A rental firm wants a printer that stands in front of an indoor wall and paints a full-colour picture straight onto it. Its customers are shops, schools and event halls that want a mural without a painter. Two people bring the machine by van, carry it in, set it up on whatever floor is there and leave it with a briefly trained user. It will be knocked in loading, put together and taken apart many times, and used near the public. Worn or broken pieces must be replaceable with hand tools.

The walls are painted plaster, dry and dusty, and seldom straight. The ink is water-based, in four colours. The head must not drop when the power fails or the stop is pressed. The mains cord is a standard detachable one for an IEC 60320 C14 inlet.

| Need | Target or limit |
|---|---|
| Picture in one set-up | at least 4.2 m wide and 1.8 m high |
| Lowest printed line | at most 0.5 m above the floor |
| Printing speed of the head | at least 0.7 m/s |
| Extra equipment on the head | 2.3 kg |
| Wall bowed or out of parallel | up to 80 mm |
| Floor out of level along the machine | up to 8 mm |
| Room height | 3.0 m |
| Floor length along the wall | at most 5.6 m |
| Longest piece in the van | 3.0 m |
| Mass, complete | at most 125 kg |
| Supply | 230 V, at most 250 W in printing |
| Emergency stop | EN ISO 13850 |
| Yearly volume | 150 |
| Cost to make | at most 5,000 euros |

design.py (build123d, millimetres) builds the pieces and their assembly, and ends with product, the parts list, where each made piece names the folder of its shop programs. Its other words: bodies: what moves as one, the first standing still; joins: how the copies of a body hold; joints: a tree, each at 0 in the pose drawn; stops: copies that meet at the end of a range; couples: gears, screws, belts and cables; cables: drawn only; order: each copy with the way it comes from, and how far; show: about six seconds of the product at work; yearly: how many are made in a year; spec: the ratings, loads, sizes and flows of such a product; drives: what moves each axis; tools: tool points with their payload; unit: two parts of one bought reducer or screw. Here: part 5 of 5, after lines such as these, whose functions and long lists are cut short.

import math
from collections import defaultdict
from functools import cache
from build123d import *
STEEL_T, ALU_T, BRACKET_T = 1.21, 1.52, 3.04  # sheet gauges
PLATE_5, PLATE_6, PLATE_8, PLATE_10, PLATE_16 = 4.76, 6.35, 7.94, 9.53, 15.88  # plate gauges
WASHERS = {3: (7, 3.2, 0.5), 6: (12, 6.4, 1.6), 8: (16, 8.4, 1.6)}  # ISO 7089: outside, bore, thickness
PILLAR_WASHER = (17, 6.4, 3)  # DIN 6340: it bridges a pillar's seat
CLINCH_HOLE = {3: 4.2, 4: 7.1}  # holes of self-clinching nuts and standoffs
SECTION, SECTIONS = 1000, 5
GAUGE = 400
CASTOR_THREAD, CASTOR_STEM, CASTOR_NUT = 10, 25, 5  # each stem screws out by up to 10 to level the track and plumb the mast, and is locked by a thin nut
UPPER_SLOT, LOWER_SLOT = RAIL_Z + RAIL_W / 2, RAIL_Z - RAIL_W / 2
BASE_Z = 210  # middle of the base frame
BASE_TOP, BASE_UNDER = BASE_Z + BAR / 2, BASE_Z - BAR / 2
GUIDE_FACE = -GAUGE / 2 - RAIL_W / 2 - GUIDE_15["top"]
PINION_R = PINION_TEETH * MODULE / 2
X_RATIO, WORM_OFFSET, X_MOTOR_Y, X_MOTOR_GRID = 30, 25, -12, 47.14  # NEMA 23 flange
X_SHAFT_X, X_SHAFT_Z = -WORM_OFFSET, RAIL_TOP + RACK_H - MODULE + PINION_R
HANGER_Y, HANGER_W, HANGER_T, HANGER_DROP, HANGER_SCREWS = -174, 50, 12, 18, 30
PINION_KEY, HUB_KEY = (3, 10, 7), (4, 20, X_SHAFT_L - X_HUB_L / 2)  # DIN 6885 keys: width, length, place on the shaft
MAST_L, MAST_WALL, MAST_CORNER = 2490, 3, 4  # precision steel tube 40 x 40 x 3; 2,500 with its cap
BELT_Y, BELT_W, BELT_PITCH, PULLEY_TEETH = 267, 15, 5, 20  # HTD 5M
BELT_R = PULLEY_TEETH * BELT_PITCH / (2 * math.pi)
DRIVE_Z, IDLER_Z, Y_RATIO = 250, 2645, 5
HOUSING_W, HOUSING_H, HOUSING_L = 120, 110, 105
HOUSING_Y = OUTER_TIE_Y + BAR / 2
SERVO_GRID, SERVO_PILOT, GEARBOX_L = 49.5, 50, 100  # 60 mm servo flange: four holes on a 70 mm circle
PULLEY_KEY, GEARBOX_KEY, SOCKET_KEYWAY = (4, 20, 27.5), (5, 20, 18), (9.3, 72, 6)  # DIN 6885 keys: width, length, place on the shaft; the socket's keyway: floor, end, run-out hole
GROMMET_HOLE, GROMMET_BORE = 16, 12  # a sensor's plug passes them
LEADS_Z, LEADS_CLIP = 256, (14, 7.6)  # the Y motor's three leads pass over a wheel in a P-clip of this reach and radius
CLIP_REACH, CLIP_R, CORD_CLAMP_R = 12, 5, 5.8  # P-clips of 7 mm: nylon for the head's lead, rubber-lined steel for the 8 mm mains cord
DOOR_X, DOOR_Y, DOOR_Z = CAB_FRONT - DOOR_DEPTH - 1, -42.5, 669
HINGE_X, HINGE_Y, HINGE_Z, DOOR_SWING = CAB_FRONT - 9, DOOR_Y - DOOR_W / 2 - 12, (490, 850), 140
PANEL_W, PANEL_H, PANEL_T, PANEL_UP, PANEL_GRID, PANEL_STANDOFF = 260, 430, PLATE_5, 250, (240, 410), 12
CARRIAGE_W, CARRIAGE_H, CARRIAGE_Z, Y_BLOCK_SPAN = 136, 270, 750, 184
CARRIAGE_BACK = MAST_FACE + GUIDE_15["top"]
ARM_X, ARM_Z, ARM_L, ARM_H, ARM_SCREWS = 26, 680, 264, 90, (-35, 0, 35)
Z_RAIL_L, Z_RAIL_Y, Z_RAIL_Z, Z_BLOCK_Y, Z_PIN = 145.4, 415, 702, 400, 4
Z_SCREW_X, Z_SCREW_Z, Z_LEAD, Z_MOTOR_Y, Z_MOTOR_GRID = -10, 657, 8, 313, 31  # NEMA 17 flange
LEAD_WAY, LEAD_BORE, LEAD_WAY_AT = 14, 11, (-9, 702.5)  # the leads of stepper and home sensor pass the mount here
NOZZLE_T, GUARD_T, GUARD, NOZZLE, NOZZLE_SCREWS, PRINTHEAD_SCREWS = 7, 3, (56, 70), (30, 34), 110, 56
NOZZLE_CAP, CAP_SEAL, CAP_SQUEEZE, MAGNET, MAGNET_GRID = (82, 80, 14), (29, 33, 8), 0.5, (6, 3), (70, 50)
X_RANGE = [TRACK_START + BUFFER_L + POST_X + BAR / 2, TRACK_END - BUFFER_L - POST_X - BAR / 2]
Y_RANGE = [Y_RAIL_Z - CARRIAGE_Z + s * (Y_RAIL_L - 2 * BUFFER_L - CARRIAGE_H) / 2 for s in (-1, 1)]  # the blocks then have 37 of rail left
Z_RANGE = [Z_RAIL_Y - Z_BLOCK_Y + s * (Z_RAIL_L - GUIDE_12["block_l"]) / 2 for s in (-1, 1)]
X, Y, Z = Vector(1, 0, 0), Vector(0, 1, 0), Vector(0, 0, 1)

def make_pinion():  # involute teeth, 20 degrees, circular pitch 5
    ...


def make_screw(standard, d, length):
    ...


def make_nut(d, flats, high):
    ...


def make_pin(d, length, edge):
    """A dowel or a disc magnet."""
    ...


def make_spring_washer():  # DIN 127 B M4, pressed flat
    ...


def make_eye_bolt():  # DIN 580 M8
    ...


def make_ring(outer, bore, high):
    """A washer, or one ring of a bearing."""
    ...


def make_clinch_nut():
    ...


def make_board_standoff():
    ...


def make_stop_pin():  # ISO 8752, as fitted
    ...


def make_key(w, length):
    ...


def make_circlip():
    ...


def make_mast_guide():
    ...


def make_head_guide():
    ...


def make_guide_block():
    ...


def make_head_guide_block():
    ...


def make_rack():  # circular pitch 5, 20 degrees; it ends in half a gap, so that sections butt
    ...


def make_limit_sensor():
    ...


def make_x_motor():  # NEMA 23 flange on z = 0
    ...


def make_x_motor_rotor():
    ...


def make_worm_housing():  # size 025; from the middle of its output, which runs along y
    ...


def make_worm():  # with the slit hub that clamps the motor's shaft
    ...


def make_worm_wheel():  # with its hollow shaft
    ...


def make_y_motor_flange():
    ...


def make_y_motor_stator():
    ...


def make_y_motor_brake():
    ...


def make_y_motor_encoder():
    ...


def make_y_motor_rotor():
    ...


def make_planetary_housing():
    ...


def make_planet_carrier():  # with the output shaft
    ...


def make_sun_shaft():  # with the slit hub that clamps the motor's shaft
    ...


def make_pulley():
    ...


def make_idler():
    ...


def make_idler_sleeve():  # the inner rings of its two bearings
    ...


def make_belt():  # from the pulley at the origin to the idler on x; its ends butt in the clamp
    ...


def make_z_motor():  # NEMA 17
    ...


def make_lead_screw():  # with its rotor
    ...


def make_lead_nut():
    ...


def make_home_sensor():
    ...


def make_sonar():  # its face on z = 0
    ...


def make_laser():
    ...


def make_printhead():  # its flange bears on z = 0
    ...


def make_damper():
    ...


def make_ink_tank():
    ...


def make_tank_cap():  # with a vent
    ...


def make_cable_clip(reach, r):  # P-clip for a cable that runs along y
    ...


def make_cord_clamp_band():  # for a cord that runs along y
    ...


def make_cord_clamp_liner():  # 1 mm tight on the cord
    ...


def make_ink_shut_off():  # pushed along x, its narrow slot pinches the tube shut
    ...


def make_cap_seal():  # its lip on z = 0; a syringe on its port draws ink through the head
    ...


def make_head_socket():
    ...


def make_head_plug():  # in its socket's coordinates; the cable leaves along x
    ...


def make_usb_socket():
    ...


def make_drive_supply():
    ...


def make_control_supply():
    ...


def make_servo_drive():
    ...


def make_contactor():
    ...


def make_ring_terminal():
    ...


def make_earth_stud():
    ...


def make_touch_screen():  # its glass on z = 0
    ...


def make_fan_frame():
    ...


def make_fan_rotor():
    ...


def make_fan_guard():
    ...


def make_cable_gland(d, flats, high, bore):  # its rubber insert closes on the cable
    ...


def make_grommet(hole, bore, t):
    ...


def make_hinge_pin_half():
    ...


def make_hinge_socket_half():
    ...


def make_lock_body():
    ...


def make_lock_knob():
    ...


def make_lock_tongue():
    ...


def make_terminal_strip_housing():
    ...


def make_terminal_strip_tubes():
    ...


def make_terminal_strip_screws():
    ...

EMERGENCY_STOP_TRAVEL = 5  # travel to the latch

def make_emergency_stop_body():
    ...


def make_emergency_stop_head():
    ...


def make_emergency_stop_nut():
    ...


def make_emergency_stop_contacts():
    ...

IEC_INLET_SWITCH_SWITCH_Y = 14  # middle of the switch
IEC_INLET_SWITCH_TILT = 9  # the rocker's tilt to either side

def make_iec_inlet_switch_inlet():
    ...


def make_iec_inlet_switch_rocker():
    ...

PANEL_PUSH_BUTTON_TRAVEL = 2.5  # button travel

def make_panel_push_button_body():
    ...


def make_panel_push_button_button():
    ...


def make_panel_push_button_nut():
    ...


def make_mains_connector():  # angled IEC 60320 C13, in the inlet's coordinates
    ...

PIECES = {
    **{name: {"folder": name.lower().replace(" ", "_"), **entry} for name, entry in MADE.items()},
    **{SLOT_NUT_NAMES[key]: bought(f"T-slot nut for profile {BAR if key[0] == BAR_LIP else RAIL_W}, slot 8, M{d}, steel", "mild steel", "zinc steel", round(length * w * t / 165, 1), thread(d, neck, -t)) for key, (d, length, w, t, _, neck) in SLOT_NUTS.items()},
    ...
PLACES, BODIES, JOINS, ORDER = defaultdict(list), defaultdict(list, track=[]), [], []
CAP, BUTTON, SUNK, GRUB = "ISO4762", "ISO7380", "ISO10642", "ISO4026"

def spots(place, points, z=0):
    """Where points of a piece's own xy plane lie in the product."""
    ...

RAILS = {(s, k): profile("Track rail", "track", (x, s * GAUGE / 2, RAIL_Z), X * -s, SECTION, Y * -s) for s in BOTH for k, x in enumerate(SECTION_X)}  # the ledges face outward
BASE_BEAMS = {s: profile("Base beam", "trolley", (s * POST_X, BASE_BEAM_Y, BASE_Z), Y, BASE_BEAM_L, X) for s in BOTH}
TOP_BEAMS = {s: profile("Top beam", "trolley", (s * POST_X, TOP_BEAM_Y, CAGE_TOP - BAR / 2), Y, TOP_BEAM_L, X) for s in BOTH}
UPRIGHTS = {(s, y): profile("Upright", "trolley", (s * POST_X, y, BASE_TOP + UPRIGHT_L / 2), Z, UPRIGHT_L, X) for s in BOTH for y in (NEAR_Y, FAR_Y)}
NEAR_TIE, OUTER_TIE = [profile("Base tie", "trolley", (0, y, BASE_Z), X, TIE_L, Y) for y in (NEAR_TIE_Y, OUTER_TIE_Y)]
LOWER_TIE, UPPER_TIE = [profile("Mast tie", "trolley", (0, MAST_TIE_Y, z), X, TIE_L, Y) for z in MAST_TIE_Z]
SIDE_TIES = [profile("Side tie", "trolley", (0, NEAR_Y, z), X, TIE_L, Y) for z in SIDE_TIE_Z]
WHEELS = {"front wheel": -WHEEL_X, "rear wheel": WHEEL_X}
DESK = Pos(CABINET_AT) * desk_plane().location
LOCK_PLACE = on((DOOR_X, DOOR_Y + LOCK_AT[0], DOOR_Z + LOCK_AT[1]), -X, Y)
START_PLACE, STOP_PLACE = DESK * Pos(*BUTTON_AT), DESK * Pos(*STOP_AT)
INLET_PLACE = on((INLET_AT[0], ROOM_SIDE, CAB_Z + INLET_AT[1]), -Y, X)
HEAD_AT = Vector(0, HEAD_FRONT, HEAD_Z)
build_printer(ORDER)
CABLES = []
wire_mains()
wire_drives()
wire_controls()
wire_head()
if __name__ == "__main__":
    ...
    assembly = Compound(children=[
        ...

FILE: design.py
        *[place * make_mast_guide() for place in PLACES["Mast guide"]],  # Mast guide
        *[place * make_guide_block() for place in PLACES["Guide block"]],  # Guide block
        *[place * make_head_guide() for place in PLACES["Head guide"]],  # Head guide
        *[place * make_head_guide_block() for place in PLACES["Head guide block"]],  # Head guide block
        *[place * make_rack() for place in PLACES["Rack"]],  # Rack
        *[place * make_pinion() for place in PLACES["Pinion"]],  # Pinion
        *[place * make_limit_sensor() for place in PLACES["Limit sensor"]],  # Limit sensor
        *[place * make_x_motor() for place in PLACES["X motor"]],  # X motor
        *[place * make_x_motor_rotor() for place in PLACES["X motor rotor"]],  # X motor rotor
        *[place * make_worm_housing() for place in PLACES["Worm housing"]],  # Worm housing
        *[place * make_worm() for place in PLACES["Worm"]],  # Worm
        *[place * make_worm_wheel() for place in PLACES["Worm wheel"]],  # Worm wheel
        *[place * make_y_motor_flange() for place in PLACES["Y motor flange"]],  # Y motor flange
        *[place * make_y_motor_stator() for place in PLACES["Y motor stator"]],  # Y motor stator
        *[place * make_y_motor_brake() for place in PLACES["Y motor brake"]],  # Y motor brake
        *[place * make_y_motor_encoder() for place in PLACES["Y motor encoder"]],  # Y motor encoder
        *[place * make_y_motor_rotor() for place in PLACES["Y motor rotor"]],  # Y motor rotor
        *[place * make_planetary_housing() for place in PLACES["Planetary housing"]],  # Planetary housing
        *[place * make_planet_carrier() for place in PLACES["Planet carrier"]],  # Planet carrier
        *[place * make_sun_shaft() for place in PLACES["Sun shaft"]],  # Sun shaft
        *[place * make_pulley() for place in PLACES["Pulley"]],  # Pulley
        *[place * make_idler() for place in PLACES["Idler"]],  # Idler
        *[place * make_idler_sleeve() for place in PLACES["Idler sleeve"]],  # Idler sleeve
        *[place * make_belt() for place in PLACES["Belt"]],  # Belt
        *[place * make_z_motor() for place in PLACES["Z motor"]],  # Z motor
        *[place * make_lead_screw() for place in PLACES["Lead screw"]],  # Lead screw
        *[place * make_lead_nut() for place in PLACES["Lead nut"]],  # Lead nut
        *[place * make_home_sensor() for place in PLACES["Home sensor"]],  # Home sensor
        *[place * make_sonar() for place in PLACES["Ultrasonic sensor"]],  # Ultrasonic sensor
        *[place * make_nut(18, 24, 4) for place in PLACES["Sensor nut"]],  # Sensor nut
        *[place * make_laser() for place in PLACES["Laser"]],  # Laser
        *[place * make_printhead() for place in PLACES["Printhead"]],  # Printhead
        *[place * make_damper() for place in PLACES["Damper"]],  # Damper
        *[place * make_ink_tank() for place in PLACES["Ink tank"]],  # Ink tank
        *[place * make_tank_cap() for place in PLACES["Tank cap"]],  # Tank cap
        *[place * make_cable_clip(CLIP_REACH, CLIP_R) for place in PLACES["Cable clip"]],  # Cable clip
        *[place * make_cable_clip(*LEADS_CLIP) for place in PLACES["Lead clip"]],  # Lead clip
        *[place * make_cord_clamp_band() for place in PLACES["Cord clamp band"]],  # Cord clamp band
        *[place * make_cord_clamp_liner() for place in PLACES["Cord clamp liner"]],  # Cord clamp liner
        *[place * make_ink_shut_off() for place in PLACES["Ink shut-off"]],  # Ink shut-off
        *[place * make_cap_seal() for place in PLACES["Cap seal"]],  # Cap seal
        *[place * make_head_socket() for place in PLACES["Head socket"]],  # Head socket
        *[place * make_head_plug() for place in PLACES["Head plug"]],  # Head plug
        *[place * make_usb_socket() for place in PLACES["USB socket"]],  # USB socket
        *[place * make_pin(*MAGNET, 0.2) for place in PLACES["Cap magnet"]],  # Cap magnet
        *[place * make_nut(18, 21, 3) for place in PLACES["Head socket nut"]],  # Head socket nut
        *[place * make_nut(22, 27, 4) for place in PLACES["USB socket nut"]],  # USB socket nut
        *[place * make_drive_supply() for place in PLACES["Drive supply"]],  # Drive supply
        *[place * make_control_supply() for place in PLACES["Control supply"]],  # Control supply
        *[place * make_servo_drive() for place in PLACES["Servo drive"]],  # Servo drive
        *[place * make_contactor() for place in PLACES["Contactor"]],  # Contactor
        *[place * make_terminal_strip_housing() for place in PLACES["Terminal strip housing"]],  # Terminal strip housing
        *[place * make_terminal_strip_tubes() for place in PLACES["Terminal strip tubes"]],  # Terminal strip tubes
        *[place * make_terminal_strip_screws() for place in PLACES["Terminal strip screws"]],  # Terminal strip screws
        *[place * make_ring_terminal() for place in PLACES["Earth tag"]],  # Earth tag
        *[place * make_earth_stud() for place in PLACES["Earth stud"]],  # Earth stud
        *[place * make_touch_screen() for place in PLACES["Touch screen"]],  # Touch screen
        *[place * make_panel_push_button_body() for place in PLACES["Start button body"]],  # Start button body
        *[place * make_panel_push_button_button() for place in PLACES["Start button"]],  # Start button
        *[place * make_panel_push_button_nut() for place in PLACES["Start button nut"]],  # Start button nut
        *[place * make_emergency_stop_body() for place in PLACES["Stop button body"]],  # Stop button body
        *[place * make_emergency_stop_head() for place in PLACES["Stop button head"]],  # Stop button head
        *[place * make_emergency_stop_nut() for place in PLACES["Stop button nut"]],  # Stop button nut
        *[place * make_emergency_stop_contacts() for place in PLACES["Stop button contacts"]],  # Stop button contacts
        *[place * make_iec_inlet_switch_inlet() for place in PLACES["Mains inlet"]],  # Mains inlet
        *[place * make_iec_inlet_switch_rocker() for place in PLACES["Mains rocker"]],  # Mains rocker
        *[place * make_mains_connector() for place in PLACES["Mains connector"]],  # Mains connector
        *[place * make_fan_frame() for place in PLACES["Fan frame"]],  # Fan frame
        *[place * make_fan_rotor() for place in PLACES["Fan rotor"]],  # Fan rotor
        *[place * make_fan_guard() for place in PLACES["Fan guard"]],  # Fan guard
        *[place * make_cable_gland(16, 19, 25, 8.4) for place in PLACES["Cable gland"]],  # Cable gland
        *[place * make_nut(16, 20, 5) for place in PLACES["Gland nut"]],  # Gland nut
        *[place * make_cable_gland(25, 30, 30, 13) for place in PLACES["Sensor gland"]],  # Sensor gland
        *[place * make_nut(25, 32, 6) for place in PLACES["Sensor gland nut"]],  # Sensor gland nut
        *[place * make_grommet(GROMMET_HOLE, GROMMET_BORE, ALU_T) for place in PLACES["Head grommet"]],  # Head grommet
        *[place * make_grommet(GROMMET_HOLE, GROMMET_BORE, MAST_WALL) for place in PLACES["Mast grommet"]],  # Mast grommet
        *[place * make_grommet(LEAD_WAY, LEAD_BORE, PLATE_8) for place in PLACES["Lead bush"]],  # Lead bush
        *[place * make_hinge_pin_half() for place in PLACES["Hinge pin half"]],  # Hinge pin half
        *[place * make_hinge_socket_half() for place in PLACES["Hinge socket half"]],  # Hinge socket half
        *[place * make_lock_body() for place in PLACES["Lock body"]],  # Lock body
        *[place * make_lock_knob() for place in PLACES["Lock knob"]],  # Lock knob
        *[place * make_lock_tongue() for place in PLACES["Lock tongue"]],  # Lock tongue
        *[place * make_board_standoff() for place in PLACES["Board standoff"]],  # Board standoff
        *[place * make_circlip() for place in PLACES["Wheel circlip"]],  # Wheel circlip
        *[place * make_ring(18, 6.4, 1.6) for place in PLACES["Axle washer"]],  # Axle washer
        *[place * make_ring(*PILLAR_WASHER) for place in PLACES["Pillar washer"]],  # Pillar washer
        *[place * make_ring(12, 4.3, 1) for place in PLACES["Tongue washer"]],  # Tongue washer
        *[place * make_stop_pin() for place in PLACES["Stop pin"]],  # Stop pin
        *[place * make_spring_washer() for place in PLACES["Spring washer"]],  # Spring washer
        *[place * make_eye_bolt() for place in PLACES["Eye bolt"]],  # Eye bolt
        *[place * make_key(*PINION_KEY[:2]) for place in PLACES["Pinion key"]],  # Pinion key
        *[place * make_key(*HUB_KEY[:2]) for place in PLACES["Hub key"]],  # Hub key
        *[place * make_key(*PULLEY_KEY[:2]) for place in PLACES["Pulley key"]],  # Pulley key
        *[place * make_key(*GEARBOX_KEY[:2]) for place in PLACES["Gearbox key"]],  # Gearbox key
        *[place * make_ring(18.4, 12, 10) for place in PLACES["Wheel bearing inner"]],  # Wheel bearing inner
        *[place * make_ring(32, 18.9, 10) for place in PLACES["Wheel bearing outer"]],  # Wheel bearing outer
        *[place * make_ring(15.1, 10, 8) for place in PLACES["Shaft bearing inner"]],  # Shaft bearing inner
        *[place * make_ring(26, 15.6, 8) for place in PLACES["Shaft bearing outer"]],  # Shaft bearing outer
        *[place * make_ring(17.1, 12, 8) for place in PLACES["Pulley bearing inner"]],  # Pulley bearing inner
        *[place * make_ring(28, 17.6, 8) for place in PLACES["Pulley bearing outer"]],  # Pulley bearing outer
        *[place * make_nut(3, 5.5, 2.4) for place in PLACES["Nut M3"]],  # Nut M3
        *[place * make_nut(4, 7, 3.2) for place in PLACES["Nut M4"]],  # Nut M4
        *[place * make_nut(8, 13, 4) for place in PLACES["Home sensor nut"]],  # Home sensor nut
        *[place * make_clinch_nut() for place in PLACES["Clinch nut"]],  # Clinch nut
        *[place * make_ring(CLINCH_HOLE[3], 3, 8) for place in PLACES["Screen standoff"]],  # Screen standoff
        *[place * make_ring(CLINCH_HOLE[4], 4, PANEL_STANDOFF) for place in PLACES["Plate standoff"]],  # Plate standoff
        *[place * make_nut(CASTOR_THREAD, 16, CASTOR_NUT) for place in PLACES["Castor nut"]],  # Castor nut
        *[place * make_ring(*WASHERS[8]) for place in PLACES["Washer M8"]],  # Washer M8
        *[place * make_ring(*WASHERS[6]) for place in PLACES["Washer M6"]],  # Washer M6
        *[place * make_ring(*WASHERS[3]) for place in PLACES["Washer M3"]],  # Washer M3
        *[place * make_screw(BUTTON, 3, 6) for place in PLACES["Button screw M3x6"]],  # Button screw M3x6
        *[place * make_screw(BUTTON, 3, 8) for place in PLACES["Button screw M3x8"]],  # Button screw M3x8
        *[place * make_screw(BUTTON, 3, 10) for place in PLACES["Button screw M3x10"]],  # Button screw M3x10
        *[place * make_screw(BUTTON, 3, 20) for place in PLACES["Button screw M3x20"]],  # Button screw M3x20
        *[place * make_screw(BUTTON, 3, 25) for place in PLACES["Button screw M3x25"]],  # Button screw M3x25
        *[place * make_screw(BUTTON, 4, 10) for place in PLACES["Button screw M4x10"]],  # Button screw M4x10
        *[place * make_screw(BUTTON, 4, 16) for place in PLACES["Button screw M4x16"]],  # Button screw M4x16
        *[place * make_screw(BUTTON, 4, 20) for place in PLACES["Button screw M4x20"]],  # Button screw M4x20
        *[place * make_screw(BUTTON, 4, 35) for place in PLACES["Button screw M4x35"]],  # Button screw M4x35
        *[place * make_screw(BUTTON, 4, 6) for place in PLACES["Button screw M4x6"]],  # Button screw M4x6
        *[place * make_screw(BUTTON, 4, 8) for place in PLACES["Button screw M4x8"]],  # Button screw M4x8
        *[place * make_screw(BUTTON, 5, 10) for place in PLACES["Button screw M5x10"]],  # Button screw M5x10
        *[place * make_screw(BUTTON, 5, 30) for place in PLACES["Button screw M5x30"]],  # Button screw M5x30
        *[place * make_screw(BUTTON, 6, 12) for place in PLACES["Button screw M6x12"]],  # Button screw M6x12
        *[place * make_screw(BUTTON, 6, 35) for place in PLACES["Button screw M6x35"]],  # Button screw M6x35
        *[place * make_screw(BUTTON, 6, 50) for place in PLACES["Button screw M6x50"]],  # Button screw M6x50
        *[place * make_screw(BUTTON, 6, 60) for place in PLACES["Button screw M6x60"]],  # Button screw M6x60
        *[place * make_screw(BUTTON, 8, 40) for place in PLACES["Button screw M8x40"]],  # Button screw M8x40
        *[place * make_screw(BUTTON, 8, 60) for place in PLACES["Button screw M8x60"]],  # Button screw M8x60
        *[place * make_screw(CAP, 3, 10) for place in PLACES["Cap screw M3x10"]],  # Cap screw M3x10
        *[place * make_screw(CAP, 3, 12) for place in PLACES["Cap screw M3x12"]],  # Cap screw M3x12
        *[place * make_screw(CAP, 4, 10) for place in PLACES["Cap screw M4x10"]],  # Cap screw M4x10
        *[place * make_screw(CAP, 4, 12) for place in PLACES["Cap screw M4x12"]],  # Cap screw M4x12
        *[place * make_screw(CAP, 4, 16) for place in PLACES["Cap screw M4x16"]],  # Cap screw M4x16
        *[place * make_screw(CAP, 4, 20) for place in PLACES["Cap screw M4x20"]],  # Cap screw M4x20
        *[place * make_screw(CAP, 5, 16) for place in PLACES["Cap screw M5x16"]],  # Cap screw M5x16
        *[place * make_screw(CAP, 5, 20) for place in PLACES["Cap screw M5x20"]],  # Cap screw M5x20
        *[place * make_screw(CAP, 6, 14) for place in PLACES["Cap screw M6x14"]],  # Cap screw M6x14
        *[place * make_screw(CAP, 6, 16) for place in PLACES["Cap screw M6x16"]],  # Cap screw M6x16
        *[place * make_screw(CAP, 6, 20) for place in PLACES["Cap screw M6x20"]],  # Cap screw M6x20
        *[place * make_screw(CAP, 8, 20) for place in PLACES["Cap screw M8x20"]],  # Cap screw M8x20
        *[place * make_screw(CAP, 8, 45) for place in PLACES["Cap screw M8x45"]],  # Cap screw M8x45
        *[place * make_screw(GRUB, 4, 6) for place in PLACES["Set screw M4x6"]],  # Set screw M4x6
        *[place * make_screw(GRUB, 4, 8) for place in PLACES["Set screw M4x8"]],  # Set screw M4x8
        *[place * make_screw(GRUB, 5, 8) for place in PLACES["Set screw M5x8"]],  # Set screw M5x8
        *[place * make_screw(GRUB, 6, 8) for place in PLACES["Set screw M6x8"]],  # Set screw M6x8
        *[place * make_screw(GRUB, 8, 30) for place in PLACES["Set screw M8x30"]],  # Set screw M8x30
        *[place * make_screw(SUNK, 3, 10) for place in PLACES["Countersunk screw M3x10"]],  # Countersunk screw M3x10
        *[place * make_screw(SUNK, 3, 12) for place in PLACES["Countersunk screw M3x12"]],  # Countersunk screw M3x12
        *[place * make_screw(SUNK, 4, 20) for place in PLACES["Countersunk screw M4x20"]],  # Countersunk screw M4x20
        *[place * make_screw(SUNK, 6, 20) for place in PLACES["Countersunk screw M6x20"]],  # Countersunk screw M6x20
        *[place * make_screw(SUNK, 6, 50) for place in PLACES["Countersunk screw M6x50"]],  # Countersunk screw M6x50
        *[place * make_screw(SUNK, 6, 60) for place in PLACES["Countersunk screw M6x60"]],  # Countersunk screw M6x60
    ])


def hinge(body, carrier, at, axis, **more):
    return {"name": body, "type": "hinge", "on": carrier, "moves": body, "at": list(at), "axis": list(axis), **more}


def slide(name, carrier, body, at, axis, travel):
    return {"name": name, "type": "slide", "on": carrier, "moves": body, "at": list(at), "axis": list(axis), "range": travel}


product = {
    "name": "Vertical wall painting printer",
    "yearly": 150,
    "pieces": PIECES,
    "bodies": BODIES,
    "joins": JOINS,
    "joints": [
        slide("X", "track", "trolley", (0, GUIDE_FACE, UPPER_SLOT), X, X_RANGE),
        slide("Y", "trolley", "carriage", (0, CARRIAGE_BACK, CARRIAGE_Z), Z, Y_RANGE),
        slide("Z", "carriage", "head", (ARM_X, Z_BLOCK_Y, Z_RAIL_Z), Y, Z_RANGE),
        hinge("pinion", "trolley", (X_SHAFT_X, HANGER_Y, X_SHAFT_Z), Y),
        hinge("X rotor", "trolley", (0, X_MOTOR_Y, BASE_TOP), Z),
        *[hinge(body, "trolley", (x, GAUGE / 2, BASE_Z), Y) for body, x in WHEELS.items()],
        hinge("pulley", "trolley", (0, BELT_Y, DRIVE_Z), Y),
        hinge("Y rotor", "trolley", (0, HOUSING_Y + HOUSING_L + GEARBOX_L, DRIVE_Z), Y),
        hinge("idler", "trolley", (0, BELT_Y, IDLER_Z), Y),
        hinge("lead screw", "carriage", (Z_SCREW_X, Z_MOTOR_Y, Z_SCREW_Z), Y),
        hinge("door", "trolley", (HINGE_X, HINGE_Y, DOOR_Z), Z, range=[0, DOOR_SWING], after={"lock": 90}, holds_by="hand"),
        hinge("lock", "door", LOCK_PLACE.position, X, range=[0, 90], holds_by=["Lock knob-1", "Lock body-1"]),
        hinge("mains switch", "trolley", spots(INLET_PLACE, [(0, IEC_INLET_SWITCH_SWITCH_Y)], 2)[0], Z, range=[0, 2 * IEC_INLET_SWITCH_TILT]),
        slide("start button", "trolley", "start button", START_PLACE.position, -DESK.z_axis.direction, [0, PANEL_PUSH_BUTTON_TRAVEL]),
        slide("stop button", "trolley", "stop button", STOP_PLACE.position, -DESK.z_axis.direction, [0, EMERGENCY_STOP_TRAVEL]),
    ],
    "stops": [
        {"joint": "X", "at": X_RANGE[0], "between": ["Base beam-1", "Buffer-1"]},
        {"joint": "X", "at": X_RANGE[1], "between": ["Base beam-2", "Buffer-3"]},
        {"joint": "Y", "at": Y_RANGE[0], "between": ["Carriage plate-1", "Buffer-7"]},
        {"joint": "Y", "at": Y_RANGE[1], "between": ["Carriage plate-1", "Buffer-5"]},
        {"joint": "Z", "at": Z_RANGE[0], "between": ["Head guide block-1", "Stop pin-1"]},
        {"joint": "Z", "at": Z_RANGE[1], "between": ["Head guide block-1", "Stop pin-2"]},
    ],
    "couples": [
        {"follows": "pinion", "drive": "X", "ratio": math.degrees(1 / PINION_R), "between": ["Pinion-1", "Rack-5"], "unit": True},  # it runs on over all five racks
        {"follows": "X rotor", "drive": "pinion", "ratio": X_RATIO, "between": ["Worm-1", "Worm wheel-1"], "unit": True},
        {"follows": "pulley", "drive": "Y", "ratio": math.degrees(1 / BELT_R), "between": ["Pulley-1", "Belt jaw-1"], "belt": "Belt-1"},
        {"follows": "idler", "drive": "pulley", "between": ["Idler-1", "Pulley-1"], "belt": "Belt-1"},
        {"follows": "Y rotor", "drive": "pulley", "ratio": Y_RATIO, "between": ["Sun shaft-1", "Planet carrier-1"], "unit": True},
        {"follows": "lead screw", "drive": "Z", "ratio": -360 / Z_LEAD, "between": ["Lead screw-1", "Lead nut-1"], "unit": True},
    ],
    "drives": [
        {"joint": "X", "by": ["X motor-1", "X motor rotor-1"], "rated": 300, "peak": 600, "speed": 150},
        {"joint": "Y", "by": ["Y motor stator-1", "Y motor rotor-1"], "rated": 190, "peak": 380, "speed": 800, "brake": True},
        {"joint": "Z", "by": ["Z motor-1", "Lead screw-1"], "rated": 24, "peak": 33, "speed": 125},
    ],
    "tools": [{"on": "Printhead-1", "at": list(HEAD_AT + Y * (NOZZLE_T + GUARD_T)), "payload_kg": 2.3}],
    "cables": CABLES,
    "order": ORDER,
    "show": [
        {"move": {"X": -1800, "Y": -200}, "seconds": 1.5},
        {"move": {"Z": 55}, "seconds": 0.5},
        {"move": {"Y": 1650}, "seconds": 1.2},
        {"move": {"X": -1500, "Z": 35}, "seconds": 0.4},
        {"move": {"Y": -200}, "seconds": 1.2},
        {"move": {"X": -1200, "Z": 55}, "seconds": 0.4},
        {"move": {"Y": 1650}, "seconds": 1.2},
        {"move": {"X": 0, "Y": 0, "Z": 0}, "seconds": 1.5},
    ],
    "spec": {"grams": 95000, "size": [SECTION * SECTIONS, None, BASE_UNDER + 2500], "volts": 230, "watts": 250},
}
